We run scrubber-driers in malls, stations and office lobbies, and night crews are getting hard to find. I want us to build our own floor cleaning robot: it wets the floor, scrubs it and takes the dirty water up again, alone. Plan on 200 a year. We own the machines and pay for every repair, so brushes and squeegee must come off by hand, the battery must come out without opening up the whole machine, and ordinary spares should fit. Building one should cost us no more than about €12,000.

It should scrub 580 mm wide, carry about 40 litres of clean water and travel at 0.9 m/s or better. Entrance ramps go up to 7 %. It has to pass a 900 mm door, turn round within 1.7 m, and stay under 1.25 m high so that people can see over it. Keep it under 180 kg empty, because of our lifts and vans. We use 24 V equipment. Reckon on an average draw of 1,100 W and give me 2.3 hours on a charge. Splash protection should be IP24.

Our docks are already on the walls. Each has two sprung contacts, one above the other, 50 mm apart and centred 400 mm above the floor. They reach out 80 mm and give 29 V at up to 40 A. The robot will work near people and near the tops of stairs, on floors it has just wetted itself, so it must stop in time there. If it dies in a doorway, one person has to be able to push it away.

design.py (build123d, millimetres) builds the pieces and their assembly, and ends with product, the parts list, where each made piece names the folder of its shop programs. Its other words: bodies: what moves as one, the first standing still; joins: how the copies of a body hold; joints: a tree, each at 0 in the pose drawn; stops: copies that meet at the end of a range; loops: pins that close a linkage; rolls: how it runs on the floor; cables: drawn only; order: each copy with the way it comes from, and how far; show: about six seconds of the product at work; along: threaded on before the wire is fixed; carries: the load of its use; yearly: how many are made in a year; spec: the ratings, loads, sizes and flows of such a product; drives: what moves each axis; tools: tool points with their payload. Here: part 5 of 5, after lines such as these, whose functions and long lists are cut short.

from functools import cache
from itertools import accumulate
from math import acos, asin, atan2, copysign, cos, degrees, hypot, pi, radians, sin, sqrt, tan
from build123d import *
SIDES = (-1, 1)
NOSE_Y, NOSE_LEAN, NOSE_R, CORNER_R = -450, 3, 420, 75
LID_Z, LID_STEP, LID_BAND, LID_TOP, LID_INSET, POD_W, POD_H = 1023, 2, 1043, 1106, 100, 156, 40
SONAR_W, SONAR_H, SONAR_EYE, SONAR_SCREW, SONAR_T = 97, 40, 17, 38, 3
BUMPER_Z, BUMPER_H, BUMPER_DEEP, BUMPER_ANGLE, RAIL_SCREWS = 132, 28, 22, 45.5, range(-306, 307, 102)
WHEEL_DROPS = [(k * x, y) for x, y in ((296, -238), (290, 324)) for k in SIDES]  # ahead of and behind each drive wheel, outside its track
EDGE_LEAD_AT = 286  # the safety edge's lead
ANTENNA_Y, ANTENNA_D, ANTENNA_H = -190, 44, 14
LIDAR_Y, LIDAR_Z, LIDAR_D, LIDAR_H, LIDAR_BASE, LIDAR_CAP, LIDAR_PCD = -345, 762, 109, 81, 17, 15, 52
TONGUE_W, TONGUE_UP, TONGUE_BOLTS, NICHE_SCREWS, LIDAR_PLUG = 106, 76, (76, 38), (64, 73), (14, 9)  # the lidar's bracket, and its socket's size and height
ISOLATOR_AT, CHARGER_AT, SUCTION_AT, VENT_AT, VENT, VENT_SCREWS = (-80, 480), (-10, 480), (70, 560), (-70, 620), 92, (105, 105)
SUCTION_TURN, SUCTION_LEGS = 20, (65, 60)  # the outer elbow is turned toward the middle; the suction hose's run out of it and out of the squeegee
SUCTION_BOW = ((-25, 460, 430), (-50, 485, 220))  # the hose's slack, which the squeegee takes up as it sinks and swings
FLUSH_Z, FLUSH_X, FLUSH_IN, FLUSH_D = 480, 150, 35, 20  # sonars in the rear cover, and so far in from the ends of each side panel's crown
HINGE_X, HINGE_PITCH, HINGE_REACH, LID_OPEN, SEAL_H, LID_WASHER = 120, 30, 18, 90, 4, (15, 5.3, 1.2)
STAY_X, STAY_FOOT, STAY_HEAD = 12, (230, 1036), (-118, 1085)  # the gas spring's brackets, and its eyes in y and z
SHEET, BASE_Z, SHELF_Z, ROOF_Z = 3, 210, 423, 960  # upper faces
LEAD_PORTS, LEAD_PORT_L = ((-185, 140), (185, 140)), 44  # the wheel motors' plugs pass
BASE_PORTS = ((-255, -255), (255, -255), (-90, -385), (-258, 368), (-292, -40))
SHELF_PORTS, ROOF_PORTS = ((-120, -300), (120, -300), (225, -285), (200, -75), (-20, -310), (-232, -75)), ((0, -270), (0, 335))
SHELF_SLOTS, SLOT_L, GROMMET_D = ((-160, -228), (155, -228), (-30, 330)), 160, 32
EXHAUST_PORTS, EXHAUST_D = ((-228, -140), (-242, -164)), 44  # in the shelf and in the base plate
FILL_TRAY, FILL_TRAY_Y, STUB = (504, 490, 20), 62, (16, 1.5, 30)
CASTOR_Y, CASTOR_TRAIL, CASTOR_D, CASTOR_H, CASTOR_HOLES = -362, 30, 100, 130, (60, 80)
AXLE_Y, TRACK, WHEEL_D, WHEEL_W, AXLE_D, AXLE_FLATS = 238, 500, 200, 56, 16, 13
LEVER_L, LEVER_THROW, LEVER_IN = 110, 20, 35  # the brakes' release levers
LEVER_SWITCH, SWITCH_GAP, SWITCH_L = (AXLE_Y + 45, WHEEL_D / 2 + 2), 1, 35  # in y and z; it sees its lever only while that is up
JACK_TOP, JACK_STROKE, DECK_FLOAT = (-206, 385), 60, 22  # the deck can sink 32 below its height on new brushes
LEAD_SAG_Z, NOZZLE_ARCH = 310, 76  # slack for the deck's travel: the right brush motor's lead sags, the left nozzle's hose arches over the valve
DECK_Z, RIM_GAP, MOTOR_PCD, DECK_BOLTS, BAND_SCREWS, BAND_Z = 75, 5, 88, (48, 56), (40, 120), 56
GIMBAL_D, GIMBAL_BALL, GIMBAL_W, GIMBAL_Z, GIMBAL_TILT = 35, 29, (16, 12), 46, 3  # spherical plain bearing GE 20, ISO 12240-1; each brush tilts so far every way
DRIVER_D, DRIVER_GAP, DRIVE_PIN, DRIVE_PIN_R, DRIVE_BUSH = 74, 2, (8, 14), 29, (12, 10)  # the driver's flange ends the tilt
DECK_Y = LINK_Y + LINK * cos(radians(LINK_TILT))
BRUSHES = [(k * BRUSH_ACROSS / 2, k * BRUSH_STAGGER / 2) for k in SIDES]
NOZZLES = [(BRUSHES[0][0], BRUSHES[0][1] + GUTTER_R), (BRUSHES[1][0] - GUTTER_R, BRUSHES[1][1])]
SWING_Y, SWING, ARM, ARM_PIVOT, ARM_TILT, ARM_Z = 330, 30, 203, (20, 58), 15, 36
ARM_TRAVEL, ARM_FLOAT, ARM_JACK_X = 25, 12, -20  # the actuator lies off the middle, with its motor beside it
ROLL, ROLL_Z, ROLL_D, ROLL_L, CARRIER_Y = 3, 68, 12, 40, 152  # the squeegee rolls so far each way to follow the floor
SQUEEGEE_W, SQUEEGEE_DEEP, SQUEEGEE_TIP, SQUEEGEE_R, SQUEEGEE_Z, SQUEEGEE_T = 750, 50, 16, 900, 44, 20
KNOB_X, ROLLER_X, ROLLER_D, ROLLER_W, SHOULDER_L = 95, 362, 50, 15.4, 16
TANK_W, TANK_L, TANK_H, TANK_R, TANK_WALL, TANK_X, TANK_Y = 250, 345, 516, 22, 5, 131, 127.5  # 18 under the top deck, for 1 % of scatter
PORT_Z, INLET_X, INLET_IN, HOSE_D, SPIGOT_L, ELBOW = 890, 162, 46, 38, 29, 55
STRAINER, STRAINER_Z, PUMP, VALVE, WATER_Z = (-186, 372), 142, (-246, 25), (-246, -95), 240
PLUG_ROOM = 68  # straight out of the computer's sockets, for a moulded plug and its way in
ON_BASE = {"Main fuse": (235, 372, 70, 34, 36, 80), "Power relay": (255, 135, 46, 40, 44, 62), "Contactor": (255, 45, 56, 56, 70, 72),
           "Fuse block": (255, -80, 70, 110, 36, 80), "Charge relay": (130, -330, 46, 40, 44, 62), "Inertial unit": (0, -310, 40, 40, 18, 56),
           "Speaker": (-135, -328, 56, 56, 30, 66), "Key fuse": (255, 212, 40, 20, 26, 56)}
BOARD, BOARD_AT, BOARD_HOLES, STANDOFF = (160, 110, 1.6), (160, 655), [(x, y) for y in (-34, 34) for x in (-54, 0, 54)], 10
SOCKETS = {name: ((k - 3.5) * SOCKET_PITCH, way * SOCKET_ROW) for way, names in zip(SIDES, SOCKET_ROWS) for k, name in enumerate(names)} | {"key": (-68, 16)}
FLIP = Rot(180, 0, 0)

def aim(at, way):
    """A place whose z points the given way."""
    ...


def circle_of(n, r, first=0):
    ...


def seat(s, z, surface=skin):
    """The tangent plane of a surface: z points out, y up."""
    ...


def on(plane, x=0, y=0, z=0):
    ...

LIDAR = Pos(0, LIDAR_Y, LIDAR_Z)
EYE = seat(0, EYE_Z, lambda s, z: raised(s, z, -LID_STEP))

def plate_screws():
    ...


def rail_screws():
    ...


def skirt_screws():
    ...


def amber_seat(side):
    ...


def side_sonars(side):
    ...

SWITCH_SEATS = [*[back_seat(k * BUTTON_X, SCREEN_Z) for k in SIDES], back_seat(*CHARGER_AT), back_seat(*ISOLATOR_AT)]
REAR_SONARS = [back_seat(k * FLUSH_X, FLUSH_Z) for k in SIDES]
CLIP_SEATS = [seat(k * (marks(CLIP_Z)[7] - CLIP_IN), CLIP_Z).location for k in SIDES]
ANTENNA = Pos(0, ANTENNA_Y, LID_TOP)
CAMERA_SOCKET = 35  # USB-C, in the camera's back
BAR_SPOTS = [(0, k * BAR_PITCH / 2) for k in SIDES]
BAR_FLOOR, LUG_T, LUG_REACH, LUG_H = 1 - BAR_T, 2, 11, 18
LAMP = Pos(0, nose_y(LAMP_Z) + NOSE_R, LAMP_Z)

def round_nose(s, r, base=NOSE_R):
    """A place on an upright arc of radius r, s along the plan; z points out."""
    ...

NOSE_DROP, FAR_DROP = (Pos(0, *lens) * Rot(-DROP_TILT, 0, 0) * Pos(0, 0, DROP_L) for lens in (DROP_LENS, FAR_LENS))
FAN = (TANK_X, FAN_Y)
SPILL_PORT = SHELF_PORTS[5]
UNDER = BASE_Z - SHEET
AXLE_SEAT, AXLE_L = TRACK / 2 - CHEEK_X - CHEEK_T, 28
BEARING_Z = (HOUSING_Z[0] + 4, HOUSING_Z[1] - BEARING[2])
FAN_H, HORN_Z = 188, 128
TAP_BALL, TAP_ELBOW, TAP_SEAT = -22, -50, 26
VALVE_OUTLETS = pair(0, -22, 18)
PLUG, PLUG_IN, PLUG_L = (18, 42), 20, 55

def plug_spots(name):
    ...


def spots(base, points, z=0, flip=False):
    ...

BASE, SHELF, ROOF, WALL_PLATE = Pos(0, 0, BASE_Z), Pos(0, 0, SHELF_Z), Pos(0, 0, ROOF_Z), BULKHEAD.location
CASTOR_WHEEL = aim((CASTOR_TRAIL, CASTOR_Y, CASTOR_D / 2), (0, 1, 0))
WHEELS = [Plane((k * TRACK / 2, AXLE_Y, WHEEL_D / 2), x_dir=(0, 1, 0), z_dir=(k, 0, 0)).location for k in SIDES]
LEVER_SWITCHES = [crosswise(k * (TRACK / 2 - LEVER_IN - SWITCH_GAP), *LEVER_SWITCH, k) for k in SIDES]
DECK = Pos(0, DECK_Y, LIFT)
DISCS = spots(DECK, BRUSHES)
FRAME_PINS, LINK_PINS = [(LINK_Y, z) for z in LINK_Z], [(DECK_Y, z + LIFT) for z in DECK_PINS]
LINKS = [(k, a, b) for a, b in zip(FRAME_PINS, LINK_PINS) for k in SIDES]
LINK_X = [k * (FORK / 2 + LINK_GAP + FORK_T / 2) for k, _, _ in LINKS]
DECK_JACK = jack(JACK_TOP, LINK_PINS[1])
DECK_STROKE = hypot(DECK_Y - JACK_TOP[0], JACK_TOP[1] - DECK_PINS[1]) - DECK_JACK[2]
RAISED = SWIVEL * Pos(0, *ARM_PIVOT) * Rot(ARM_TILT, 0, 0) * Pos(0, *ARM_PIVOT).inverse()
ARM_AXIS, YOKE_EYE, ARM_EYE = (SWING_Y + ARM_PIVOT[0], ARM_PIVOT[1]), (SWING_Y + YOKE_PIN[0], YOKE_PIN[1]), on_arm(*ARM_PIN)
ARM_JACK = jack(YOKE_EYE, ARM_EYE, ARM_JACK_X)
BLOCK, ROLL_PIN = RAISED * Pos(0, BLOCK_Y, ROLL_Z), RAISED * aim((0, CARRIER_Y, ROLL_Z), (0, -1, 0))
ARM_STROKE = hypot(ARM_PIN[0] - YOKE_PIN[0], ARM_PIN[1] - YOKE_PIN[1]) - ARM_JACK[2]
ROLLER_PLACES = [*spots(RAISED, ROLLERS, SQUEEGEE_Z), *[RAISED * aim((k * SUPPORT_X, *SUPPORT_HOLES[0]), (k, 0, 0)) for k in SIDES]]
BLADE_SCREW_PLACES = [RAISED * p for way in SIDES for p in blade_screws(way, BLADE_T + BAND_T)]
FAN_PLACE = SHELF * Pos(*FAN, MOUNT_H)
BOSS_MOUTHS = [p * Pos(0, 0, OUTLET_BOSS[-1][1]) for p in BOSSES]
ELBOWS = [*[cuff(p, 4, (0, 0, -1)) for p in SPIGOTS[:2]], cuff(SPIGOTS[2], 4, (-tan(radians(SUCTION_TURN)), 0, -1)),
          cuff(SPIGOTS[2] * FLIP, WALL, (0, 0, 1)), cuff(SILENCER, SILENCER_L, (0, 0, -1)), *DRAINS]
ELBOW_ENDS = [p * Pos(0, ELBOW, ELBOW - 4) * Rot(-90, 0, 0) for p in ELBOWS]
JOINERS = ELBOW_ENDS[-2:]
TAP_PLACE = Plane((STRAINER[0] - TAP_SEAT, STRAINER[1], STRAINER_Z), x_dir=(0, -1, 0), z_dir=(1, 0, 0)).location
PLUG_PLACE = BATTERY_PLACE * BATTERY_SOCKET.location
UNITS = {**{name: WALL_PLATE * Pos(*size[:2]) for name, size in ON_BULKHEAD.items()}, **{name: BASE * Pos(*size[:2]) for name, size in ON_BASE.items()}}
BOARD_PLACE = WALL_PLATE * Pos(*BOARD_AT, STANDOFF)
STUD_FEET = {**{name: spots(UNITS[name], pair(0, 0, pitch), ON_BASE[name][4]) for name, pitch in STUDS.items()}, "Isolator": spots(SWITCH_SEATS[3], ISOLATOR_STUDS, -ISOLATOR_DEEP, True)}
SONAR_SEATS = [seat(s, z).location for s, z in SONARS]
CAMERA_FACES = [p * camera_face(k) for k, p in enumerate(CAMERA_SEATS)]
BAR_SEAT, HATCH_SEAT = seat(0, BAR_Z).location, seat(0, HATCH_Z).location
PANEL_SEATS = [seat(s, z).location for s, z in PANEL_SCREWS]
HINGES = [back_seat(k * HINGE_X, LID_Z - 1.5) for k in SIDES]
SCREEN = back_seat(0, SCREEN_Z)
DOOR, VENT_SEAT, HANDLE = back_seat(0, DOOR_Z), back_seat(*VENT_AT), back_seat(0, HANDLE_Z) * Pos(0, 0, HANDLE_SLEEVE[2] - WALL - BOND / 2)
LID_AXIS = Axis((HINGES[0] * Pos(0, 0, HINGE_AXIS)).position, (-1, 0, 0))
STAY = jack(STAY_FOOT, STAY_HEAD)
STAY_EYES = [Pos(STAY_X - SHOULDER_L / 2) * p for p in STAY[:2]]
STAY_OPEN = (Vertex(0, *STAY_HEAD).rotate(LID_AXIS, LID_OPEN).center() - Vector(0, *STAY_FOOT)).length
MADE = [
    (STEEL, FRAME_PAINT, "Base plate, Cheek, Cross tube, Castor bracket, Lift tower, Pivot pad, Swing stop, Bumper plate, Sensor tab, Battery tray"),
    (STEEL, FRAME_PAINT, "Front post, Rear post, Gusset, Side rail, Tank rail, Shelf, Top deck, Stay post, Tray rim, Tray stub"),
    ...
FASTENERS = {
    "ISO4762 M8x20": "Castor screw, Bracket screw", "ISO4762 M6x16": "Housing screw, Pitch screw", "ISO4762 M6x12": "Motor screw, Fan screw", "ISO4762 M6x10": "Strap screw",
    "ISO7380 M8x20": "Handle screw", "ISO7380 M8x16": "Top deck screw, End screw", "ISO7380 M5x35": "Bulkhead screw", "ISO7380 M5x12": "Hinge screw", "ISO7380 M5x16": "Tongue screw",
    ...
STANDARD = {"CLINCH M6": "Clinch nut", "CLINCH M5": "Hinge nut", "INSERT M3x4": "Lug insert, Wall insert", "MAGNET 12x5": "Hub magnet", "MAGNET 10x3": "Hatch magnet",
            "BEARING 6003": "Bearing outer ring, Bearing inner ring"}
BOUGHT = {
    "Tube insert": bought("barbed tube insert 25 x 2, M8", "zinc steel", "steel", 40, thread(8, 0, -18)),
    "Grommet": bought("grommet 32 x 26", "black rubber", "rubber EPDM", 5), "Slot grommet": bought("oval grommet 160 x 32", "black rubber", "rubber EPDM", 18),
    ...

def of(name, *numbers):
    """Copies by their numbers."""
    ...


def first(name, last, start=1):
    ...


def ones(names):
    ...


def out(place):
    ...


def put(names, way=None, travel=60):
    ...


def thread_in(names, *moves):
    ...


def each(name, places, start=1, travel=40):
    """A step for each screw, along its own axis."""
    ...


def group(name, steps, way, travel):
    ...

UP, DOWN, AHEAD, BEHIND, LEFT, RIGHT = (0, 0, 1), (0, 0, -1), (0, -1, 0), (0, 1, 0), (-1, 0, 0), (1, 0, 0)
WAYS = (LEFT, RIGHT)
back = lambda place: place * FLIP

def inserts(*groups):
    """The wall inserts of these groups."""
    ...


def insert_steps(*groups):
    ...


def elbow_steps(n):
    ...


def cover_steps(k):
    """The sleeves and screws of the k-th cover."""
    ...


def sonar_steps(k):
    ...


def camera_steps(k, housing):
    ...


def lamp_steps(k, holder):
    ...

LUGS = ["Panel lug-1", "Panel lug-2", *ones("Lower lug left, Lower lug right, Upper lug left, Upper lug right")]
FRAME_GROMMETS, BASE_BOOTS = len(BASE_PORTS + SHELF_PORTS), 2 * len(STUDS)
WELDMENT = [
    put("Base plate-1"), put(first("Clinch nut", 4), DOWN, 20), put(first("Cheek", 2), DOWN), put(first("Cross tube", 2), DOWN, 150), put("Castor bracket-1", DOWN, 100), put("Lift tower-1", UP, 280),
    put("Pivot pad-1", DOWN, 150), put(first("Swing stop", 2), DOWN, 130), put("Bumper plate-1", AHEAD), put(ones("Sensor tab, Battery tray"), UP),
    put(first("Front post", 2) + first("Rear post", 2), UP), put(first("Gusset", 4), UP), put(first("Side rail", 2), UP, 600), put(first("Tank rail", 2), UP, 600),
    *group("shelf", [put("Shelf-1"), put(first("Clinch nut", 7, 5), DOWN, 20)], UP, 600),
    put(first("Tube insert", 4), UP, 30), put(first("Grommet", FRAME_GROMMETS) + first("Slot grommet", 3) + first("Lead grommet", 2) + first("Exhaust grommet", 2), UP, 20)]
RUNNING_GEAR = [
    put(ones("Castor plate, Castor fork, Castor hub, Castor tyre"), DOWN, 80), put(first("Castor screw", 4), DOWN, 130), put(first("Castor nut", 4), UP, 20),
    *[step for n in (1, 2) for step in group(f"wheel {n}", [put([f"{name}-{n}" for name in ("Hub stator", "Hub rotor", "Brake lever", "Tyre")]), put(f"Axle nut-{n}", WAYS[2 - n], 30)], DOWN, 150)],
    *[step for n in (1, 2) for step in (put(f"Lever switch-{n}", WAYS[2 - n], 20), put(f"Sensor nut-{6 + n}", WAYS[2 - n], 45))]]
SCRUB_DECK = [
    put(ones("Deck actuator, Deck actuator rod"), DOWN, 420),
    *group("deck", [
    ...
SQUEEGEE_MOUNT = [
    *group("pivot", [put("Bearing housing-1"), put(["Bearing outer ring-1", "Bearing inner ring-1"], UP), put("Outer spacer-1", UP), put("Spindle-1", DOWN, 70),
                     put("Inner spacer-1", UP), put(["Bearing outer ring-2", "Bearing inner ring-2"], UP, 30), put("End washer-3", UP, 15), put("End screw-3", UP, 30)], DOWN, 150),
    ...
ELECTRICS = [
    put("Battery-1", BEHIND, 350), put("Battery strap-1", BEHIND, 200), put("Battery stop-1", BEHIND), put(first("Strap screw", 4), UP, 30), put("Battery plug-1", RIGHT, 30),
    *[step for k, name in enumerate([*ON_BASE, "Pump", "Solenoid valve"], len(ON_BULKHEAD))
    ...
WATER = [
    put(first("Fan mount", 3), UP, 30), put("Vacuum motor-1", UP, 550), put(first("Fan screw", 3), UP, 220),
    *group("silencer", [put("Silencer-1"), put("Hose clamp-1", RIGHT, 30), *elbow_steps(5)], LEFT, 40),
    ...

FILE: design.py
COVERS = [
    *group("nose", [
        put("Front shell-1"), *[step for k, lug in enumerate(LUGS) for step in group(f"lug {k + 1}", [put(lug), put(f"Lug insert-{k + 1}", PANEL_SEATS[k], 15)], back(PANEL_SEATS[k]), 30)],
        *camera_steps(0, "Lower camera housing-1"), *sonar_steps(1), *sonar_steps(2),
        *group("contacts", [put("Charge carrier-1"), put(first("Charge bar", 2), BAR_SEAT, 25), put(first("Bar screw", 4), back(BAR_SEAT), 20),
                            put(first("Cable lug", 2), back(BAR_SEAT), 20), put(first("Terminal screw", 2), back(BAR_SEAT), 30)], back(BAR_SEAT), 40),
        *group("pocket", [put("Hatch pocket-1"), put(of("Hatch magnet", 1, 2), HATCH_SEAT, 20), put("Service socket-1", HATCH_SEAT, 45)], back(HATCH_SEAT), 40),
        *group("drop sensor", [put("Drop sensor holder-1"), put("Sensor nut-1", NOSE_DROP * Rot(-90, 0, 0), 25), put("Drop sensor-1", NOSE_DROP, 40)], BEHIND, 40),
        *insert_steps("plate", "rail"), put("Blanking plate-1", AHEAD, 30), *each("Plate screw", plate_screws(), travel=20),
        *each("Rail spacer", rail_screws(), travel=10), put("Bumper rail-1", AHEAD, 30), *each("Rail screw", rail_screws(), travel=20),
        put("Safety edge-1", AHEAD), *each("Indicator lamp", [back(amber_seat(k).location) for k in SIDES], travel=20),
        put("Amber lens left-1", LEFT, 30), put("Amber lens right-1", RIGHT, 30)], AHEAD, 350),
    *cover_steps(0), *each("Skirt screw", skirt_screws(), travel=20),
    *group("panel", [
        put("Sensor panel-1"), *camera_steps(1, "Upper camera housing-1"), *sonar_steps(0),
        *lamp_steps(0, "Lamp holder left-1"), *lamp_steps(1, "Lamp holder right-1")], AHEAD, 250),
    *each("Panel screw", PANEL_SEATS, travel=20),
    *group("hatch", [put("Hatch-1"), put(of("Hatch magnet", 3, 4), back(HATCH_SEAT), 15)], HATCH_SEAT, 30),
    *group("rear", [put("Rear cover-1"), put(inserts("screen"), SCREEN, 15), put(inserts("door", "vent"), DOOR, 15), *insert_steps("clips"),
                    put(ones("Screen, Screen overlay"), SCREEN, 50), put(first("Screen screw", 4), SCREEN, 25), put(ones("Stop button, Key switch"), SCREEN, 60),
                    put(first("Switch nut", 2), back(SCREEN), 50), put(ones("Charge socket, Filter fan") + ["Tank spigot-2", *of("Flush sonar", 5, 6)], DOOR), put(first("Vent screw", 4), DOOR, 25),
                    put(["Switch nut-3", "Isolator-1"], back(DOOR)), put("Switch nut-4", DOOR), put(first("Terminal boot", BASE_BOOTS + 2, BASE_BOOTS + 1), back(DOOR), 20),
                    *elbow_steps(3), *elbow_steps(4), *each("Hose clip", CLIP_SEATS, travel=20), *each("Clip screw", CLIP_SEATS, travel=60)], BEHIND, 250),
    *cover_steps(1), put(first("Handle sleeve", 2), HANDLE, 15), put("Push handle-1", HANDLE, 20), put(first("Handle screw", 2), back(HANDLE), 30),
    *[thread_in([f"Hose clamp-{11 + k}"], [30 * v for v in out(JOINERS[k])], (0, 0, -52), (0, -110, 0), (side * 220, 0, 0)) for k, side in enumerate(SIDES)],
    {"put": first("Drain hose", 2), "in_place": "threaded"}, put("Battery door-1", DOOR, 20), put(first("Door screw", 6), DOOR, 20),
    put(ones("Gas spring, Gas spring rod"), UP, 100), put("Shoulder screw-5", LEFT, 35), put("Shoulder nut-3", RIGHT, 15),
    *group("lid", [put("Lid-1"), put("Lid seal-1", DOWN, 20), put("Stay bracket-1", DOWN, 100), put(inserts("eye"), EYE.location, 15),
                   put("Eye bezel-1", EYE.location, 25), put("Eye plate-1", EYE.location, 15), put(first("Eye screw", 2), EYE.location, 20),
                   put("Lid camera-1", back(EYE.location), 18), put("Antenna-1", UP, 20), *[put([f"Hinge fixed leaf-{n}", f"Hinge lid leaf-{n}"], HINGES[0], 20) for n in (1, 2)],
                   put(first("Lid screw", 4), HINGES[0], 25), *[put(first(name, 4), back(HINGES[0]), 14) for name in ("Lid washer", "Lid nut")]], BEHIND, 30),
    put(first("Hinge screw", 4), HINGES[0], 25),
    thread_in(["Shoulder screw-6"], (-35, 0, 0), (0, 0, -90), (-400, 0, 0)), thread_in(["Shoulder nut-4"], (15, 0, 0), (0, 0, -90), (400, 0, 0)),
    *[step for k, side in enumerate(("left", "right")) for step in (
        *group(f"{side} side", [put(f"Side panel {side}-1"), *each("Flush sonar", side_sonars(SIDES[k]), 2 * k + 1, 25)], WAYS[k], 60),
        *cover_steps(2 + k))]]
TOOLS = [
    *[put([f"Brush block-{n}", f"Brush ring-{n}", f"Bristles-{n}"], DOWN, 80) for n in (1, 2)],
    *group("squeegee", [
        put("Squeegee body-1"), put("Suction spigot-1", RAISED, 30), put("Front blade-1", AHEAD, 20), put("Front band-1", AHEAD, 20), put("Rear blade-1", BEHIND, 20), put("Rear band-1", BEHIND, 20),
        *each("Blade screw", BLADE_SCREW_PLACES, travel=20), put(first("Roller", 2), RAISED, 20), put(first("Shoulder screw", 2), RAISED, 40)], RAISED * Rot(-90, 0, 0), 120),
    put(first("Squeegee knob", 2), RAISED, 40)]

BODIES = {
    "frame": ["Base plate-1"],
    "castor fork": ["Castor fork-1"], "castor wheel": ones("Castor hub, Castor tyre"),
    "left wheel": ["Hub rotor-1", "Tyre-1"], "right wheel": ["Hub rotor-2", "Tyre-2"], "left brake lever": ["Brake lever-1"], "right brake lever": ["Brake lever-2"],
    **{f"link {n}": [f"Lift link-{n}", *of("Bush", 2 * n - 1, 2 * n)] for n in range(1, 5)},
    "deck": ["Deck plate-1", *[c for n in ("Deck rim", "Splash skirt", "Skirt band", "Deck bracket", "Nozzle", "Brush motor") for c in first(n, 2)], *first("Band screw", 8),
             *first("Bracket screw", 4), *first("Bracket nut", 4), *first("Motor screw", 8), *of("Long pin", 3, 4), *first("Pin clip", 8, 5), *of("Short spacer", 3, 4)],
    **{f"{side} brush": [*[f"{name}-{n}" for name in ("Brush shaft", "Key", "Brush driver", "Gimbal inner ring", "End washer", "End screw")], *first("Drive pin", 3 * n, 3 * n - 2)]
       for n, side in ((1, "left"), (2, "right"))},
    **{f"{side} disc": [*[f"{name}-{n}" for name in ("Brush hub", "Gimbal outer ring", "Brush block", "Brush ring", "Bristles")],
                        *[c for name in ("Hub magnet", "Drive bush") for c in first(name, 3 * n, 3 * n - 2)]] for n, side in ((1, "left"), (2, "right"))},
    "deck actuator": ["Deck actuator-1"], "deck rod": ["Deck actuator rod-1"],
    "yoke": [*ones("Spindle, Yoke, Inner spacer"), *first("Bearing inner ring", 2), "End washer-3", "End screw-3", *first("Yoke screw", 4), "Long pin-5", "Short pin-2",
             *of("Pin clip", 9, 10, 15, 16), *ones("Yoke spacer, Motor spacer")],
    "arm": [*ones("Squeegee arm, Roll block, Arm spacer, Long spacer"), *first("Roll bush", 2), *first("Pitch screw", 4), *first("Pitch washer", 4), *of("Bush", 9, 10), "Long pin-6", *of("Pin clip", 11, 12)],
    "squeegee": [*ones("Squeegee carrier, Roll pin, Roll nut, Squeegee body, Front blade, Rear blade, Front band, Rear band, Suction spigot"), *first("Blade screw", len(BLADE_SCREW_PLACES)),
                 *first("Shoulder screw", 4), *first("Shoulder nut", 2), *first("Squeegee knob", 2)],
    "squeegee actuator": ["Squeegee actuator-1"], "squeegee rod": ["Squeegee actuator rod-1"],
    **{f"roller {n}": [f"Roller-{n}"] for n in range(1, 5)}, "tap": ["Tap handle-1"],
    "lid": [*ones("Lid, Lid seal, Eye bezel, Eye plate, Lid camera, Antenna, Stay bracket"), *first("Eye screw", 2), *first("Hinge lid leaf", 2), *first("Lid screw", 4),
            *first("Lid washer", 4), *first("Lid nut", 4), *inserts("eye"), "Shoulder screw-6", "Shoulder nut-4"],
    "stay rod": ["Gas spring rod-1"], "stay tube": ["Gas spring-1"]}


def joined(how, a, others):
    return [[a, b, how] for b in others]


CUFFS = [*first("Hose elbow", 7), *of("Hose elbow", 6, 7), *first("Drain hose", 2)]  # one for each end that is clamped
JOINS = [
    # MIG fillet welds on the chassis, TIG on the deck, spin welds on the tanks
    *joined("weld", "Base plate-1", [*[c for n in ("Cheek", "Cross tube", "Front post", "Rear post") for c in first(n, 2)], *first("Gusset", 4),
                                      *ones("Castor bracket, Lift tower, Pivot pad, Sensor tab, Battery tray")]),
    *[[cheek, tube, "weld"] for cheek in first("Cheek", 2) for tube in first("Cross tube", 2)], *joined("weld", "Cross tube-1", ones("Lift tower, Castor bracket")),
    *joined("weld", "Pivot pad-1", ["Cross tube-2", *first("Swing stop", 2)]), *joined("weld", "Bumper plate-1", ["Castor bracket-1", *first("Cheek", 2)]),
    *joined("weld", "Top deck-1", [*ones("Stay post, Tray stub"), *first("Tray rim", 2)]), ["Tray rim-1", "Tray rim-2", "weld"],
    *[[gusset, post, "weld"] for gusset, post in zip(first("Gusset", 4), first("Front post", 2) + first("Rear post", 2))],
    *[[f"Side rail-{n}", other, "weld"] for n in (1, 2) for other in (f"Front post-{n}", f"Rear post-{n}", "Tank rail-1")], *joined("weld", "Tank rail-2", first("Rear post", 2)),
    *joined("weld", "Shelf-1", first("Side rail", 2) + first("Tank rail", 2)), *joined("weld", "Deck plate-1", first("Deck rim", 2)),
    *joined("weld", "Clean tank-1", ["Drain spigot-1", *first("Outlet boss", 2)]), *joined("weld", "Recovery tank-1", ["Drain spigot-2", "Outlet boss-3", *ones("Inlet spigot, Tank spigot")]),
    *[[insert, post, "press"] for insert, post in zip(first("Tube insert", 4), first("Front post", 2) + first("Rear post", 2))],
    *joined("press", "Base plate-1", first("Clinch nut", 4)), *joined("press", "Shelf-1", first("Clinch nut", 7, 5)), *joined("press", "Top deck-1", first("Hinge nut", 4) + first("Clinch nut", 11, 8)),
    *[[f"End screw-{n}", shaft, "glue"] for n, shaft in enumerate([*first("Brush shaft", 2), "Spindle-1"], 1)],  # thread locker
    *[[f"Bush-{n}", f"Lift link-{(n + 1) // 2}", "press"] for n in range(1, 9)], *joined("press", "Squeegee arm-1", of("Bush", 9, 10)), *joined("press", "Roll block-1", first("Roll bush", 2)),
    *[[f"Hub magnet-{n}", f"Brush hub-{(n + 2) // 3}", "glue"] for n in range(1, 7)], *[[f"Hub magnet-{n}", f"Brush ring-{(n + 2) // 3}", "magnet"] for n in range(1, 7)],
    *[[f"{name}-{n}", f"{seat_piece}-{(n + 2) // 3}", "press"] for name, seat_piece in (("Drive pin", "Brush driver"), ("Drive bush", "Brush hub")) for n in range(1, 7)],
    *[[f"Gimbal outer ring-{n}", f"Brush hub-{n}", "glue"] for n in (1, 2)],
    ["Suction spigot-1", "Squeegee body-1", "glue"], ["Silencer-1", "Vacuum motor-1", "press"], ["Tank spigot-2", "Rear cover-1", "press"], ["Battery plug-1", "Battery-1", "press"],
    *[[f"Hose clamp-{n}", cuff, "clamp"] for n, cuff in enumerate(["Silencer-1", *CUFFS], 1)],
    *[[cuff, spigot, "press"] for cuff, spigot in zip(CUFFS, ["Inlet spigot-1", *of("Tank spigot", 1, 2, 2), "Silencer-1", *first("Drain spigot", 2), *of("Hose joiner", 1, 2, 1, 2)])],
    ["Debris basket-1", "Recovery tank-1", "rests"], ["Float cage-1", "Tank spigot-1", "snap"],
    *[[f"Terminal boot-{2 * k + n}", f"{name}-1", "press"] for k, name in enumerate(STUD_FEET) for n in (1, 2)],
    *[[f"Flush sonar-{2 * k + n}", cover, "glue"] for k, cover in enumerate(ones("Side panel left, Side panel right, Rear cover")) for n in (1, 2)],

    *[[f"Cover gasket-{n}", f"Tank cover-{n}", "glue"] for n in (1, 2)], ["Cover gasket-1", "Clean tank-1", "rests"], ["Cover gasket-2", "Recovery tank-1", "rests"],
    *joined("glue", "Front shell-1", [*LUGS, *first("Indicator lamp", 2), *ones("Lower camera housing, Charge carrier, Hatch pocket, Drop sensor holder, Amber lens left, Amber lens right")]),
    *[[f"Lug insert-{k + 1}", lug, "press"] for k, lug in enumerate(LUGS)],
    *joined("press", "Sensor panel-1", inserts("sonars")[:2]), *joined("press", "Front shell-1", inserts("sonars", "plate", "rail")[2:]),
    *joined("press", "Rear cover-1", inserts("screen", "clips", "door", "vent")), *joined("press", "Lid-1", inserts("eye")),
    ["Safety edge-1", "Bumper rail-1", "snap"], ["Stay bracket-1", "Lid-1", "glue"],
    *joined("glue", "Sensor panel-1", ones("Upper camera housing, Lamp holder left, Lamp holder right")),
    *[[f"Transducer-{n}", f"Sonar bezel-{(n + 1) // 2}", "glue"] for n in range(1, 7)],
    ["Camera mask-1", "Lower camera housing-1", "glue"], ["Camera mask-2", "Upper camera housing-1", "glue"], ["LED strip-1", "Lamp holder left-1", "glue"], ["LED strip-2", "Lamp holder right-1", "glue"],
    *joined("glue", "Hatch pocket-1", ["Hatch magnet-1", "Hatch magnet-2", "Service socket-1"]), *joined("glue", "Hatch-1", of("Hatch magnet", 3, 4)),
    ["Hatch magnet-1", "Hatch magnet-3", "magnet"], ["Hatch magnet-2", "Hatch magnet-4", "magnet"],
    *joined("glue", "Top deck-1", first("Neck seal", 2)), ["Niche seal-1", "Lidar niche-1", "glue"], *joined("glue", "Lid-1", ones("Lid seal, Antenna")), ["Lid camera-1", "Eye bezel-1", "glue"]]


def hinge(name, on_body, moves, at, axis=(1, 0, 0), **words):
    return {"name": name, "type": "hinge", "on": on_body, "moves": moves, "at": list(at), "axis": list(axis), **words}


def slide(name, on_body, moves, places, stroke):
    return {"name": name, "type": "slide", "on": on_body, "moves": moves, "at": list(places[1].position), "axis": out(places[0]), "range": [0, int(stroke * 100) / 100]}


def loop(a, b, x, pin):
    return {"between": [a, b], "at": [x, *pin], "axis": [1, 0, 0]}


DRIVE_PLAY = round(degrees((DRIVE_BUSH[1] - DRIVE_PIN[0]) / 2 / DRIVE_PIN_R), 1) - 0.1  # until the pins meet their bushes
JOINTS = [
    hinge("castor swivel", "frame", "castor fork", (0, CASTOR_Y, CASTOR_H - 14), UP), hinge("castor roll", "castor fork", "castor wheel", CASTOR_WHEEL.position, BEHIND),
    hinge("left wheel", "frame", "left wheel", WHEELS[0].position), hinge("right wheel", "frame", "right wheel", WHEELS[1].position),
    *[hinge(f"{side} brake release", "frame", f"{side} brake lever", (WHEELS[k] * Pos(0, 0, 2 - LEVER_IN)).position, LEFT, range=[0, LEVER_THROW], holds_by=[f"Brake lever-{k + 1}", f"Hub stator-{k + 1}"])
      for k, side in enumerate(("left", "right"))],
    hinge("deck actuator pivot", "frame", "deck actuator", (0, *JACK_TOP)), slide("deck lift", "deck actuator", "deck rod", DECK_JACK, JACK_STROKE),
    *[hinge(f"link {n + 1}", "frame", f"link {n + 1}", (LINK_X[n], *LINKS[n][1])) for n in range(4)], hinge("deck pivot", "link 4", "deck", (LINK_X[3], *LINK_PINS[1])),
    hinge("left brush", "deck", "left brush", (DISCS[0] * Pos(0, 0, DECK_Z)).position, UP), hinge("right brush", "deck", "right brush", (DISCS[1] * Pos(0, 0, DECK_Z)).position, UP),
    *[{"name": f"{side} gimbal", "type": "ball", "on": f"{side} brush", "moves": f"{side} disc", "at": list((disc * Pos(0, 0, GIMBAL_Z)).position), "axis": list(UP),
       "range": {"tilt": [-GIMBAL_TILT, GIMBAL_TILT], "lean": [-GIMBAL_TILT, GIMBAL_TILT], "turn": [-DRIVE_PLAY, DRIVE_PLAY]}} for side, disc in zip(("left", "right"), DISCS)],
    hinge("squeegee swing", "frame", "yoke", (0, SWING_Y, BEARING_Z[0] + 20), UP, range=[-SWING, SWING]),
    hinge("squeegee actuator pivot", "yoke", "squeegee actuator", (ARM_JACK_X, *YOKE_EYE)), slide("squeegee lift", "squeegee actuator", "squeegee rod", ARM_JACK, ARM_STROKE),
    hinge("squeegee arm", "yoke", "arm", (0, *ARM_AXIS)), hinge("squeegee roll", "arm", "squeegee", BLOCK.position, out(ROLL_PIN), range=[-ROLL, ROLL]),
    *[hinge(f"roller {n + 1}", "squeegee", f"roller {n + 1}", (p * Pos(0, 0, ROLLER_W / 2)).position, out(p)) for n, p in enumerate(ROLLER_PLACES)],
    hinge("tap", "frame", "tap", (TAP_PLACE * Pos(0, 0, TAP_BALL)).position, AHEAD, range=[0, 90], holds_by=["Tap handle-1", "Tap body-1"]),
    # Past 40 degrees the gas spring lifts the lid and holds it open; shut, it lies nearly in line with the hinge. Its force is left out here
    hinge("lid", "frame", "lid", LID_AXIS.position, LEFT, range=[0, LID_OPEN], holds_by="hand"),
    hinge("stay pivot", "frame", "stay rod", STAY_EYES[0].position), slide("stay", "stay rod", "stay tube", STAY_EYES, STAY_OPEN - STAY[2])]


def route(corners, d, body="frame"):
    """Straight runs from corner to corner, with bends of up to five diameters."""
    points = [Vector(p) for p in corners]
    ways = [(b - a).normalized() for a, b in zip(points, points[1:])]
    halves = [0, *[tan(radians(u.get_angle(v)) / 2) for u, v in zip(ways, ways[1:])], 0]
    fits = [((b - a).length - 0.5) / max(s + t, 1e-6) for a, b, s, t in zip(points, points[1:], halves, halves[1:])]
    stations = [(points[0], ways[0])]
    for k in range(1, len(ways)):
        r, u, v = min(5 * d, fits[k - 1], fits[k]), ways[k - 1], ways[k]
        if halves[k] > 0.02:
            middle = (points[k] + (v - u).normalized() * r * (hypot(1, halves[k]) - 1), (u + v).normalized())
            stations += [(points[k] - u * r * halves[k], u), *[middle] * (halves[k] > 0.5), (points[k] + v * r * halves[k], v)]
    return [[body, [round(v, 2) for v in p], [round(v, 4) for v in way]] for p, way in [*stations, (points[-1], ways[-1])]]


def cable(d, corners, body=None, moving=None, finish="black rubber"):
    """Tied to the frame along its corners. To a moving body it hangs free from its last grommet, barb or cuff; to the lid, from behind the left tank's neck."""
    return {"d": d, "finish": finish, "through": route(corners, d) + (route(moving, d, body) if body else [])}


def lead(place, length):
    """From a terminal, straight out along its z."""
    return [place.position, (place * Pos(0, 0, length)).position]


def plug(name, k, length=24, aside=0):
    x, y = plug_spots(name)[k]
    return lead(UNITS[name] * aim((x + aside, y - 4, 18), (0, -1, 0)), length)


def stud(name, k, z):
    """From the top of a stud up to the height z."""
    top = (STUD_FEET[name][k] * Pos(0, 0, 10)).position
    return [top, (top.X, top.Y, z)]


def socket(name, z=572):
    """From a socket of the main board, out and down from under its hood."""
    at = (BOARD_PLACE * Pos(*SOCKETS[name], BOARD[2])).position
    y = -258 if SOCKETS[name][1] < 0 else -268
    return [at, (at.X, y, at.Z), (at.X, y, z)]


def port(centre, k, z0, z1):
    """Through a grommet, at the k-th place of its bore."""
    x, y = [*circle_of(8, 9), (0, 0)][k]
    return [(centre[0] + x, centre[1] + y, z) for z in (z0, z1)]


def into(corners):
    return corners[::-1]


def hub_lead(k):
    side, z = SIDES[k], WHEEL_D / 2
    return [*port(LEAD_PORTS[k], 8, 300, 165), (side * 130, 195, 165), (side * 130, AXLE_Y, z), lead(WHEELS[k], -AXLE_SEAT - 20)[1]]


def brush_lead(k, way):
    """Into the side of a brush motor's cap."""
    return into(lead(DISCS[k] * Pos(0, 0, DECK_Z + 218) * aim(Vector(way) * 48, way), 8))


def transducer(k, j, length):
    return into(lead(SONAR_SEATS[k] * Pos(j * SONAR_EYE, 0, -13) * FLIP, length))


def behind(place, depth, length):
    return into(lead(place * Pos(0, 0, -depth) * FLIP, length))


def over_the_tanks(k, z):
    """Up beside the lidar's bracket, and along the top deck between the tanks' necks."""
    (x, y, _), _ = through_roof = port(ROOF_PORTS[0], k, 925, 988)
    return [*[(TONGUE_W / 2 + 13 + x / 2, y + 16, level) for level in (z, 870)], *through_roof]


def to_the_lid(step):
    """Round the left tank's neck to the loop at the hinge, and the corners from there forward under the lid; step sets a second lead beside the first."""
    return ([(-8 + step, 298 + step, 988), (-125 - step, 298 + step, 988), (-115 - step, 347 - step, 985), (-75, 348 - step, 982)],
            [(65, 348 - step, 1036), (68 + step, 325, 1046), (75 + step, 260, 1088), (100 + step, 100, 1088), (100 + step, -190, 1088)])


def from_computer(k, y=None):
    """Straight out of a socket, and then forward to y."""
    corners = plug("Computer", k, PLUG_ROOM)
    return corners + ([(corners[1].X, y, corners[1].Z)] if y else [])


def under_bulkhead(x):
    return [(x, -262, SHELF_Z + 7), (x, -185, SHELF_Z + 7)]


def between_tanks(z):
    return [(0, -70, z), (0, 308, z)]


def rear_slot(x, z0, z1):
    return [(x, SHELF_SLOTS[2][1], z) for z in (z0, z1)]


def from_isolator(k, z):
    """Out of a stud, and down through the shelf to the height z."""
    top = (STUD_FEET["Isolator"][k] * Pos(0, 0, 10)).position
    return [top, *rear_slot(top.X, top.Z - 1.5, z)]


def battery_lead(y, x):
    """Out of the battery's plug, as far as x."""
    at = (PLUG_PLACE * Pos(0, y, PLUG_L)).position
    return [at, (x, at.Y, at.Z)]


def drop_lead(k, z):
    return [(*WHEEL_DROPS[k], z), (*WHEEL_DROPS[k], BASE_Z + 10)]


def lever_lead(k):
    """From the safety relay, along the shelf's underside and down beside a hub motor's lead to its brake lever's switch."""
    side = SIDES[k]
    return [*plug("Safety relay", 4, 20, 3 * side), (side * 92, -262, 443), (side * 92, SHELF_SLOTS[k][1], 436), (side * 92, SHELF_SLOTS[k][1], 405), (side * 198, -150, 378),
            (side * 198, 149, 378), *port(LEAD_PORTS[k], 2, 300, 175), (side * 150, 190, 150), *into(lead(LEVER_SWITCHES[k] * Pos(0, 0, -SWITCH_L - 6) * FLIP, 24))]


def sonar_chain(k):
    """From the controller along one flank to the rear cover."""
    side, (a, b), c = SIDES[k], side_sonars(SIDES[k]), REAR_SONARS[k]
    tail = lambda place, j: behind(place * Pos(0, 4 * j), 18, 14)
    start = [*plug("Sonar controller", 2 * k, 36), (side * 60, -300, 566), (side * 255, -300, 540), (side * 298, -240, FLUSH_Z + 4)]
    return [cable(3, [*start, *tail(a, 1)]), cable(3, [*into(tail(a, -1)), *tail(b, -1)]), cable(3, [*into(tail(b, 1)), (side * 296, 310, FLUSH_Z), (side * 235, 365, FLUSH_Z), *tail(c, 0)])]


def elbow_end(n, length):
    return lead(ELBOW_ENDS[n - 1], length)


LEFT_PORT, RIGHT_PORT, OUTER_PORT, FAN_PORT, MIDDLE_PORT, _ = SHELF_PORTS
LEFT_HOLE, RIGHT_HOLE, NOSE_HOLE, FEED_HOLE, SPILL_HOLE = BASE_PORTS
RED, WATER_HOSE, AIR_HOSE = "red rubber", "#cfe3ea rubber", "#4a4e54 rubber"
FUSE_X, FUSE_Y = ON_BASE["Fuse block"][0] - ON_BASE["Fuse block"][2] / 2, ON_BASE["Fuse block"][1]
NOZZLE_TIPS = [into(lead(p, 30)) for p in spots(DECK, NOZZLES, DECK_Z + 23)]
LEFT_FEED = lead(BASE * Pos(*VALVE) * Pos(*VALVE_OUTLETS[1], 58), NOZZLE_ARCH)
BAR_LEADS = [into(behind(BAR_SEAT * Pos(LUG_REACH, y), LUG_H - BAR_FLOOR, 30)) for _, y in BAR_SPOTS]  # minus, plus
POWER = [
    cable(8, [*battery_lead(12, 150), *into(stud("Main fuse", 0, 318))], finish=RED),
    cable(8, [*stud("Main fuse", 1, 398), (150, 348, 398), (-30, 348, 392), *into(from_isolator(0, 392))], finish=RED),
    cable(8, [*from_isolator(1, 382), (0, 322, 384), (244, 322, 388), (244, 310, 310), *into(stud("Power relay", 0, 310))], finish=RED),
    cable(8, [*stud("Power relay", 0, 330), *into(stud("Contactor", 0, 330))], finish=RED),
    cable(8, [*stud("Contactor", 1, 330), *into(stud("Fuse block", 0, 330))], finish=RED),
    cable(8, [*battery_lead(-12, 182), (184, 300, 294), (215, 215, 300), (288, 170, 345), *into(stud("Fuse block", 1, 345))]),
    cable(6, [*stud("Power relay", 1, 296), (208, 90, 290), (197, FUSE_Y + 35, 235), (FUSE_X, FUSE_Y + 35, 235)], finish=RED),
    cable(6, [*BAR_LEADS[1], *into(stud("Charge relay", 0, 330))], finish=RED),
    cable(6, [*BAR_LEADS[0], (70, -275, 350), (235, -170, 345), *into(stud("Fuse block", 1, 315))]),
    cable(3, [*plug("Charge relay", 0, 21), (110, -378, 300), *into(BAR_LEADS[0])]),
    cable(6, [*stud("Charge relay", 1, 305), (200, -240, 305), (208, -20, 312), *into(stud("Contactor", 0, 312))], finish=RED),
    cable(6, [*into(behind(SWITCH_SEATS[2] * Pos(0, 5), 30, 45)), *into(from_isolator(0, 0)[:2])], finish=RED),
    cable(6, [*into(behind(SWITCH_SEATS[2] * Pos(0, -5), 30, 50)), *rear_slot(CHARGER_AT[0], 440, 402), (298, 330, 406), (300, 200, 365), *into(stud("Fuse block", 1, 360))]),
    cable(3, [*stud("Power relay", 0, 282), (plug("Key fuse", 0, 20)[1].X, plug("Key fuse", 0, 20)[1].Y, 282), *into(plug("Key fuse", 0, 20))], finish=RED),
    cable(3, [*plug("Key fuse", 1, 20), (304, 182, 260), (301, 215, 330), (301, 332, 400), *rear_slot(28, 410, 640), (46, 330, 776), *behind(SWITCH_SEATS[1] * Pos(5, -5), 40, 22)], finish=RED),
    cable(3, [*into(behind(SWITCH_SEATS[1] * Pos(0, -5), 40, 22)), (40, 330, 780), *rear_slot(20, 640, 410), (305, 336, 410), (306, 120, 290), (296, 88, 232), *into(plug("Power relay", 2, 20))]),
    cable(3, [*plug("Power relay", 1, 16), (296, 92, 262), (296, -20, 300), *into(stud("Fuse block", 1, 300))]),
    cable(9, [*plug("Fuse block", 0, 36), (228, -178, 290), (110, -285, 290), (-100, -290, 290), *into(plug("Wheel drive", 4, 110))]),
    cable(9, [*plug("Fuse block", 1, 36), (246, -178, 305), *into(plug("Brush drive", 5, 90))]),
    cable(6, [*plug("Fuse block", 2, 26), (264, -168, 340), (240, -175, 385), *port(OUTER_PORT, 4, 385, 728), (-110, -285, 728), (-115, -285, 795), *into(plug("Converter", 2, 48))]),
    cable(6, [*plug("Fuse block", 3, 26), (281, -168, 345), (248, -178, 396), *port(OUTER_PORT, 0, 396, 520), *into(socket("supply"))]),
    cable(5, [*plug("Converter", 0, 48), (-272, -240, 795), (-272, -250, 570), *into(from_computer(0))]),
    cable(4, [*plug("Converter", 1, 56), (70, -236, 787), (110, -240, 752), *into(plug("Router", 3, 56))])]
MOTORS = [
    cable(8, [*plug("Wheel drive", 0, 95), (-198, -185, 366), (-198, 80, 364), *hub_lead(0)]),
    cable(8, [*plug("Wheel drive", 1, 70), (-190, 78, 386), (185, 78, 386), *hub_lead(1)]),
    cable(7, [*plug("Brush drive", 0, 65), (97, -105, 398), (0, -105, 398)], "deck", brush_lead(0, (1, 0, 0))),
    cable(7, [*plug("Brush drive", 1, 75), (BRUSHES[1][0], -225, LEAD_SAG_Z), (BRUSHES[1][0], -170, LEAD_SAG_Z)], "deck", brush_lead(1, (0, -1, 0))),
    cable(7, [*plug("Brush drive", 3, 75), *port(FAN_PORT, 8, 388, 520), (FAN[0] + 36, FAN[1] + 28.7, 520)]),
    cable(5, [*socket("deck"), *port(RIGHT_PORT, 2, 500, 380), (110, -210, 345)], "deck actuator", into(lead(DECK_JACK[0] * aim((17.5, 40, 120), (1, 0, 0)), 15))),
    cable(5, [*socket("squeegee"), *port(RIGHT_PORT, 1, 500, 392), (207, -190, 405), (207, 60, 375), (207, 168, 335), *port(LEAD_PORTS[1], 2, 280, 185), (70, 185, 150)],
          "yoke", [(15, 255, 129), (ARM_JACK[0] * Pos(35, -13, 14)).position]),
    cable(4, [*socket("pump"), *port(RIGHT_PORT, 4, 500, 398), (-225, -300, 398), (-298, -240, 385), (-298, -20, 380), (*PUMP, 380), (*PUMP, BASE_Z + 118)]),
    cable(4, [*socket("valve"), *port(RIGHT_PORT, 5, 500, 388), (-230, -306, 388), (-296, -240, 372), (-296, -125, 345), (VALVE[0], VALVE[1] + 12, 325), (VALVE[0], VALVE[1] + 12, BASE_Z + 80)]),
    cable(3, [*socket("fan"), (70, -285, 470), *under_bulkhead(46), *between_tanks(SHELF_Z + 14), (-40, 330, 560), *behind(VENT_SEAT * Pos(0, -44), 42, 20)])]
SIGNALS = [
    cable(4, [*socket("drives"), (205, -262, 440), *into(plug("Brush drive", 4, 23))]),
    cable(3, [*plug("Brush drive", 2, 27), (120, -262, 438), (-110, -262, 438), *into(plug("Wheel drive", 3, 16.5))]),
    cable(4, [*socket("computer", 570), (-30, -262, 570), *into(from_computer(7))]),
    cable(3, [*socket("sonar", 580), (65, -262, 580), *into(plug("Sonar controller", 3, 26))]),
    cable(4, [*socket("inertial"), *port(RIGHT_PORT, 7, 500, 360), (40, -360, 270), *into(plug("Inertial unit", 0, 22))]),
    cable(3, [*plug("Inertial unit", 1, 20), (60, -384, 240), (168, -370, 245), (185, -300, 280), (203, -150, 285), (200, 215, 285), (176, 300, 306), *into(battery_lead(0, 174))]),
    *[cable(3, [*socket("levels"), (76, -290, 470), *under_bulkhead(36 + 4 * k), (24 + 4 * k, -84, 432), *rise, *into(lead(BOSS_MOUTHS[1 + (k > 0)] * Pos(0, 0, 16), 24))])
      for k, rise in ((-1, []), (1, [(28, -76, 705)]))],
    *[cable(3, [*socket(f"{side} lamp"), (150, -310, 575), *behind(LAMP * round_nose(k * 60, NOSE_R), 7, 40)]) for k, side in zip(SIDES, ("left", "right"))],
    cable(3, [*socket("left amber"), (150, -305, 565), (-60, -310, 575), *port(LEFT_PORT, 4, 500, 370), *port(LEFT_HOLE, 8, 280, 170), behind(amber_seat(-1).location, 13, 1)[1]]),
    cable(3, [*socket("right amber"), *port(OUTER_PORT, 6, 520, 370), *port(RIGHT_HOLE, 2, 280, 170), behind(amber_seat(1).location, 13, 1)[1]]),
    *[cable(3, [*plug("Sonar controller", 1, 22, 2 * j), *transducer(0, j, 70)]) for j in SIDES],
    *[cable(3, [*plug("Sonar controller", 0, 30, 3 * j), (-60 + 4 * j, -300, 580), *port(LEFT_PORT, 6 + j, 500, 380), *transducer(1, j, 40)]) for j in SIDES],
    *[cable(3, [*plug("Sonar controller", 2, 30, 3 * j), (120 + 4 * j, -312, 580), *port(OUTER_PORT, 2 + j, 500, 380), *transducer(2, j, 40)]) for j in SIDES],
    *sonar_chain(0), *sonar_chain(1),
    cable(4, [*from_computer(3, -290), *port(LEFT_PORT, 0, 500, 370), *behind(CAMERA_FACES[0] * Pos(CAMERA_SOCKET), 31, 50)]),
    cable(4, [*from_computer(4, -300), *behind(CAMERA_FACES[1] * Pos(CAMERA_SOCKET), 31, 50)]),
    cable(4, [*from_computer(1, -290), *port(LEFT_PORT, 3, 500, 380), (-185, -315, 290), (-185, -345, 228), (-163, -345, 228)]),
    cable(4, [*from_computer(2, -300), (-150, -300, 724), (150, -300, 724), *into(plug("Router", 2, 62))]),
    cable(5, [*plug("Router", 1, 60), (100, -243, 748), (70, -243, 771), *into(lead(LIDAR * aim((0, LIDAR_D / 2 + 14, LIDAR_PLUG[1]), (0, 1, 0)), 33))]),
    cable(4, [*plug("Router", 0, 56), (90, -254, 752), (90, -254, 900), *behind(HATCH_SEAT * Pos(0, -16), 37, 45)]),
    cable(4, [*from_computer(6), *over_the_tanks(4, 570), *port(ROOF_PORTS[1], 4, 988, 915), *behind(SCREEN, 32, 25)]),
    cable(3, [*from_computer(5), *over_the_tanks(5, 570), *to_the_lid(0)[0]], "lid", [*to_the_lid(0)[1], (0, -280, 1088), *behind(EYE.location, 19, 45)]),
    cable(3, [*plug("Router", 4, 45), (255, -250, 763), (255, -250, 915), *port(ROOF_PORTS[0], 8, 915, 988), *to_the_lid(4)[0]], "lid", [*to_the_lid(4)[1], *behind(ANTENNA, 0, 20)]),
    cable(3, [*socket("key"), *port(OUTER_PORT, 2, 520, 372), (218, -170, 352), (218, 60, 300), (222, 90, 245), *into(plug("Power relay", 0, 18))])]
SAFETY = [
    cable(4, [*socket("safety"), (68, -295, 540), (60, -275, 442), *into(plug("Safety relay", 5, 21, 2))]),
    cable(4, [*plug("Safety relay", 5, 16, -2), (50, -300, 447), *port(RIGHT_PORT, 3, 447, 362), (213, -160, 362), (213, -25, 300), (255, -8, 262), *into(plug("Contactor", 0, 18))]),
    cable(3, [*plug("Safety relay", 4, 26), (40, -320, 437), (180, -325, 450), *port(OUTER_PORT, 5, 450, 360), *port(RIGHT_HOLE, 6, 280, 180), (265, -315, 160),
              on(seat(EDGE_LEAD_AT, BUMPER_Z), 0, 20, -22).position, *into(lead(on(seat(EDGE_LEAD_AT, BUMPER_Z), 0, 0, 6) * FLIP, 16))]),
    *[cable(4, [*plug("Safety relay", 3, 20, 2 * k), (62 + 4 * k, -262, 446), (62 + 4 * k, -258, 565), *over_the_tanks(1 - (k > 0), 600), *port(ROOF_PORTS[1], 6 + k, 988, 920),
                *behind(SWITCH_SEATS[k > 0], depth, 22)]) for k, depth in ((-1, 44), (1, 40))],
    cable(3, [*plug("Safety relay", 2, 18), *port(MIDDLE_PORT, 6, 445, 350), *port(NOSE_HOLE, 8, 280, 180), (-82, -352, 145), (-80, -360, 111), (-40, -406, 111), *into(lead(NOSE_DROP * Pos(0, 0, 10), 10))]),
    cable(3, [*plug("Safety relay", 2, 22, 1.5), *port(MIDDLE_PORT, 2, 441, 330), *into(lead(FAR_DROP * Pos(0, 0, 10), 35))]), *[cable(3, lever_lead(k)) for k in (0, 1)],
    *[cable(3, [*plug("Safety relay", 2, 18, 3 * side), *port(MIDDLE_PORT, 2 - 2 * side, 445, 345), (side * 230, -300, 330), *drop_lead(k, 300)]) for k, side in enumerate(SIDES)],
    *[cable(3, [*plug("Safety relay", 1, 22, 2 * side), *under_bulkhead(-22 + 2 * side), *between_tanks(SHELF_Z + 7 + 2 * side), *rear_slot(-22 + 14 * side, 430, 404), (side * 60, 306, 404), *drop_lead(k, 400)])
      for k, side in enumerate(SIDES, 2)],
    cable(4, [*plug("Safety relay", 0, 20), (-75, -270, 444), (-140, -270, 444), *into(plug("Wheel drive", 2, 14))])]
HOSES = [
    cable(13, [*lead(BOSS_MOUTHS[0] * Pos(0, 0, 28), 50), (-232, 105, 305), (-234, 300, 305), (*FEED_HOLE, 285), (TAP_PLACE * Pos(0, -34, TAP_ELBOW)).position], finish=WATER_HOSE),
    cable(13, [(*STRAINER, UNDER + 24), (*STRAINER, 285), (-188, 235, 285), (PUMP[0], PUMP[1] + 125, WATER_Z), (PUMP[0], PUMP[1] + 56, WATER_Z)], finish=WATER_HOSE),
    cable(13, [(PUMP[0], PUMP[1] - 56, WATER_Z), (VALVE[0], VALVE[1] + 50, WATER_Z)], finish=WATER_HOSE),
    cable(8, [*LEFT_FEED, *[(NOZZLES[0][0], DECK_Y + NOZZLES[0][1], p.Z) for p in into(LEFT_FEED)]], "deck", NOZZLE_TIPS[0], WATER_HOSE),
    cable(8, [*lead(BASE * Pos(*VALVE) * Pos(*VALVE_OUTLETS[0], 58), 62), (-190, -30, 330), (-50, -10, 330)], "deck", NOZZLE_TIPS[1], WATER_HOSE),
    cable(20, [(*SPILL_PORT, ROOF_Z - SHEET - STUB[2]), (*SPILL_PORT, 375), (*SPILL_HOLE, 300), (*SPILL_HOLE, 150)], finish=WATER_HOSE),
    cable(HOSE_D, [*elbow_end(1, 54), *into(elbow_end(4, 54))], finish=AIR_HOSE),
    cable(HOSE_D, [*elbow_end(3, SUCTION_LEGS[0]), SUCTION_BOW[0]], "squeegee", [SUCTION_BOW[1], *into(lead(RAISED * Pos(0, ARM, SQUEEGEE_Z + 40), SUCTION_LEGS[1]))], AIR_HOSE),
    cable(HOSE_D, [*elbow_end(2, 50), *into(lead(FAN_PLACE * Pos(0, 0, FAN_H), 50))], finish=AIR_HOSE),
    cable(HOSE_D, [*elbow_end(5, 15), (*EXHAUST_PORTS[0], 450), (*EXHAUST_PORTS[0], 385), (*EXHAUST_PORTS[1], 250), (*EXHAUST_PORTS[1], 170)], finish=AIR_HOSE)]

product = {
    "name": "IKoo 580 floor scrubbing robot",
    "yearly": 200,
    "pieces": {**{name: {"folder": name.lower().replace(" ", "_"), "material": material, "finish": finish} for material, finish, names in MADE for name in names.split(", ")},
               **{name: {"bought": size, "finish": "stainless steel"} for size, names in FASTENERS.items() for name in names.split(", ")},
               **{name: {"bought": size} for size, names in STANDARD.items() for name in names.split(", ")}, **BOUGHT},
    "bodies": BODIES,
    "joins": JOINS,
    "joints": JOINTS,
    # Each actuator's slot lets its load float: 22 kg on the brushes, 4 kg and the suction on the blades. Here the pin stays at the slot's end
    "loops": [*[loop(f"link {n + 1}", "deck", LINK_X[n], LINKS[n][2]) for n in range(3)], loop("deck rod", "deck", 0, LINK_PINS[1]), loop("squeegee rod", "arm", ARM_JACK_X, ARM_EYE),
              loop("stay tube", "lid", STAY_EYES[1].position.X, STAY_HEAD)],
    "stops": [{"joint": "squeegee swing", "at": SWING, "between": ["Yoke-1", "Swing stop-2"]}, {"joint": "squeegee swing", "at": -SWING, "between": ["Yoke-1", "Swing stop-1"]},
              *[{"joint": "squeegee roll", "at": k * ROLL, "between": ones("Squeegee carrier, Squeegee arm")} for k in SIDES],
              {"joint": "lid", "at": 0, "between": ["Lid seal-1", "Front shell-1"]}, {"joint": "lid", "at": LID_OPEN, "between": ones("Gas spring, Gas spring rod")}],
    "drives": [*[{"joint": f"{side} wheel", "by": [f"Hub stator-{n}", f"Hub rotor-{n}"], "rated": 15, "peak": 23, "speed": 573, "brake": True} for n, side in ((1, "left"), (2, "right"))],
               *[{"joint": f"{side} brush", "by": [f"Brush motor-{n}", f"Brush shaft-{n}"], "rated": 13, "peak": 26, "speed": 1080, "brake": False} for n, side in ((1, "left"), (2, "right"))],
               {"joint": "deck lift", "by": ones("Deck actuator, Deck actuator rod"), "rated": 890, "peak": 1100, "speed": 10, "brake": True},
               {"joint": "squeegee lift", "by": ones("Squeegee actuator, Squeegee actuator rod"), "rated": 890, "peak": 1100, "speed": 10, "brake": True}],
    "tools": [{"on": "Clean tank-1", "at": [-TANK_X, TANK_Y, SHELF_Z + TANK_H / 2], "payload_kg": 40}],  # the water
    "rolls": {"along": list(AHEAD), "wheels": [["left wheel", "Tyre-1"], ["right wheel", "Tyre-2"]]},
    # 25.6 V battery, plug, 100 A fuse, isolator in the rear cover, 16 mm2, to the contactor and the power relay. The contactor feeds the fuse block's
    #   switched bank, the power relay (10 mm2) its keyed bank. The key works the power relay, through a 3 A fuse 120 from the relay's live stud.
    #   The same pole is read by the main board's key input: at key-off the board tells the computer by CAN to shut down, and 30 s later nothing draws current.
    # Charging bars, 29 V 40 A, 10 mm2: the charge relay is an ideal diode, so the bars are dead off the dock, and the dock charges a flat or keyed-off robot.
    #   Charging socket, 29 V 30 A, 6 mm2, fused: to the isolator's battery side and the negative bus. The BMS reports charge and current by CAN.
    # 24 V switched, 60 A peak: wheel drive, 2 x 6 mm2; each hub motor's cable carries its phases (30 A peak), encoder and brake.
    # 24 V switched, 46 A, 70 A peak: brush drive, 2 x 6 mm2; brush motors 12.5 A each and the vacuum motor 21 A, 2 x 2.5 mm2 each.
    # 24 V keyed, 7 A: main board; switches, their gates driven at 5 V, for pump, valve, filter fan, lamp strips and amber lamps; 5 V 1 A for both level switches, inertial unit and
    #   sonar controller (6 transducers in the nose, 6 flush sonars on flanks and rear); CAN to drives, battery and computer; 0.4 A to the safety relay, its 6 drop sensors and 2 lever switches.
    # 24 V through the safety relay, 2.7 A: the main board's H-bridges, for one actuator at a time, with its potentiometer.
    #   The stop button and the key's second pole make the safety relay drop these bridges and the contactor, and the wheel brakes close.
    #   Each brake lever's switch lies in the same chain: with a lever down, or its lead broken, the contactor cannot close.
    #   The safety edge and the four front drop sensors brake the wheels and bar only forward travel, by the wheel drive's inhibit inputs, so the robot backs off;
    #   the two rear drop sensors bar only reverse, which runs at 0.25 m/s and stops in 45; on ramps the inertial unit holds it to 0.4 m/s.
    #   With both brake levers down it is pushed by its handle, also without power.
    # 12 V 10 A, converter: computer (three cameras, screen, speaker) and router (lidar by Ethernet with power, service socket, antenna).
    # Water: clean tank, tap, strainer, pump, valve, two nozzles. Air: squeegee, recovery tank, float, vacuum motor, silencer, and a hose to under the base plate.
    #   The level switches end the run when the clean tank is empty or the recovery tank full. The top deck's tray drains to the floor by a hose of its own.
    # Cable ties, and the clips on the water hoses' barbs, are not drawn
    "cables": [*POWER, *MOTORS, *SIGNALS, *SAFETY, *HOSES],

    "order": [*WELDMENT, *RUNNING_GEAR, *SCRUB_DECK, *SQUEEGEE_MOUNT, *ELECTRICS, *WATER, *COVERS, *TOOLS],
    "show": [{"move": {"castor swivel": 90, "deck lift": int(DECK_STROKE * 100) / 100, "squeegee lift": round(ARM_STROKE - 2, 1)}, "seconds": 1.2},
             {"move": {"roll": 500, "castor roll": -573, "left brush": 1080, "right brush": -1080, "squeegee swing": 20}, "seconds": 1.5, "steady": True},
             {"move": {"roll": 1000, "castor roll": -1146, "left brush": 2160, "right brush": -2160, "squeegee swing": -20}, "seconds": 1.5, "steady": True},
             {"move": {"deck lift": 0, "squeegee lift": 0, "squeegee swing": 0}, "seconds": 1}, {"move": {"lid": LID_OPEN - 1}, "seconds": 1.2}],
    "carries": [{"on": ["Clean tank-1"], "newtons": 400}],
    "spec": {"size": [None, None, LID_TOP + ANTENNA_H], "grams": 150000,
             "volts": 24, "watts": 1100, "run_hours": 2.3, "ip": 24,
             "flows": [{"of": "water", "bar": 0.1, "in": list((TAP_PLACE * Pos(0, -30, TAP_ELBOW)).position), "out": [*STRAINER, UNDER + 20],
                        "open": {"tap": 0}, "shut": {"tap": 90}, "bore": 6},
                       {"of": "air", "bar": 0.2, **{end: list((p * Pos(0, ELBOW - 6, ELBOW - 4)).position) for end, p in zip(("in", "out"), ELBOWS)}}]}}
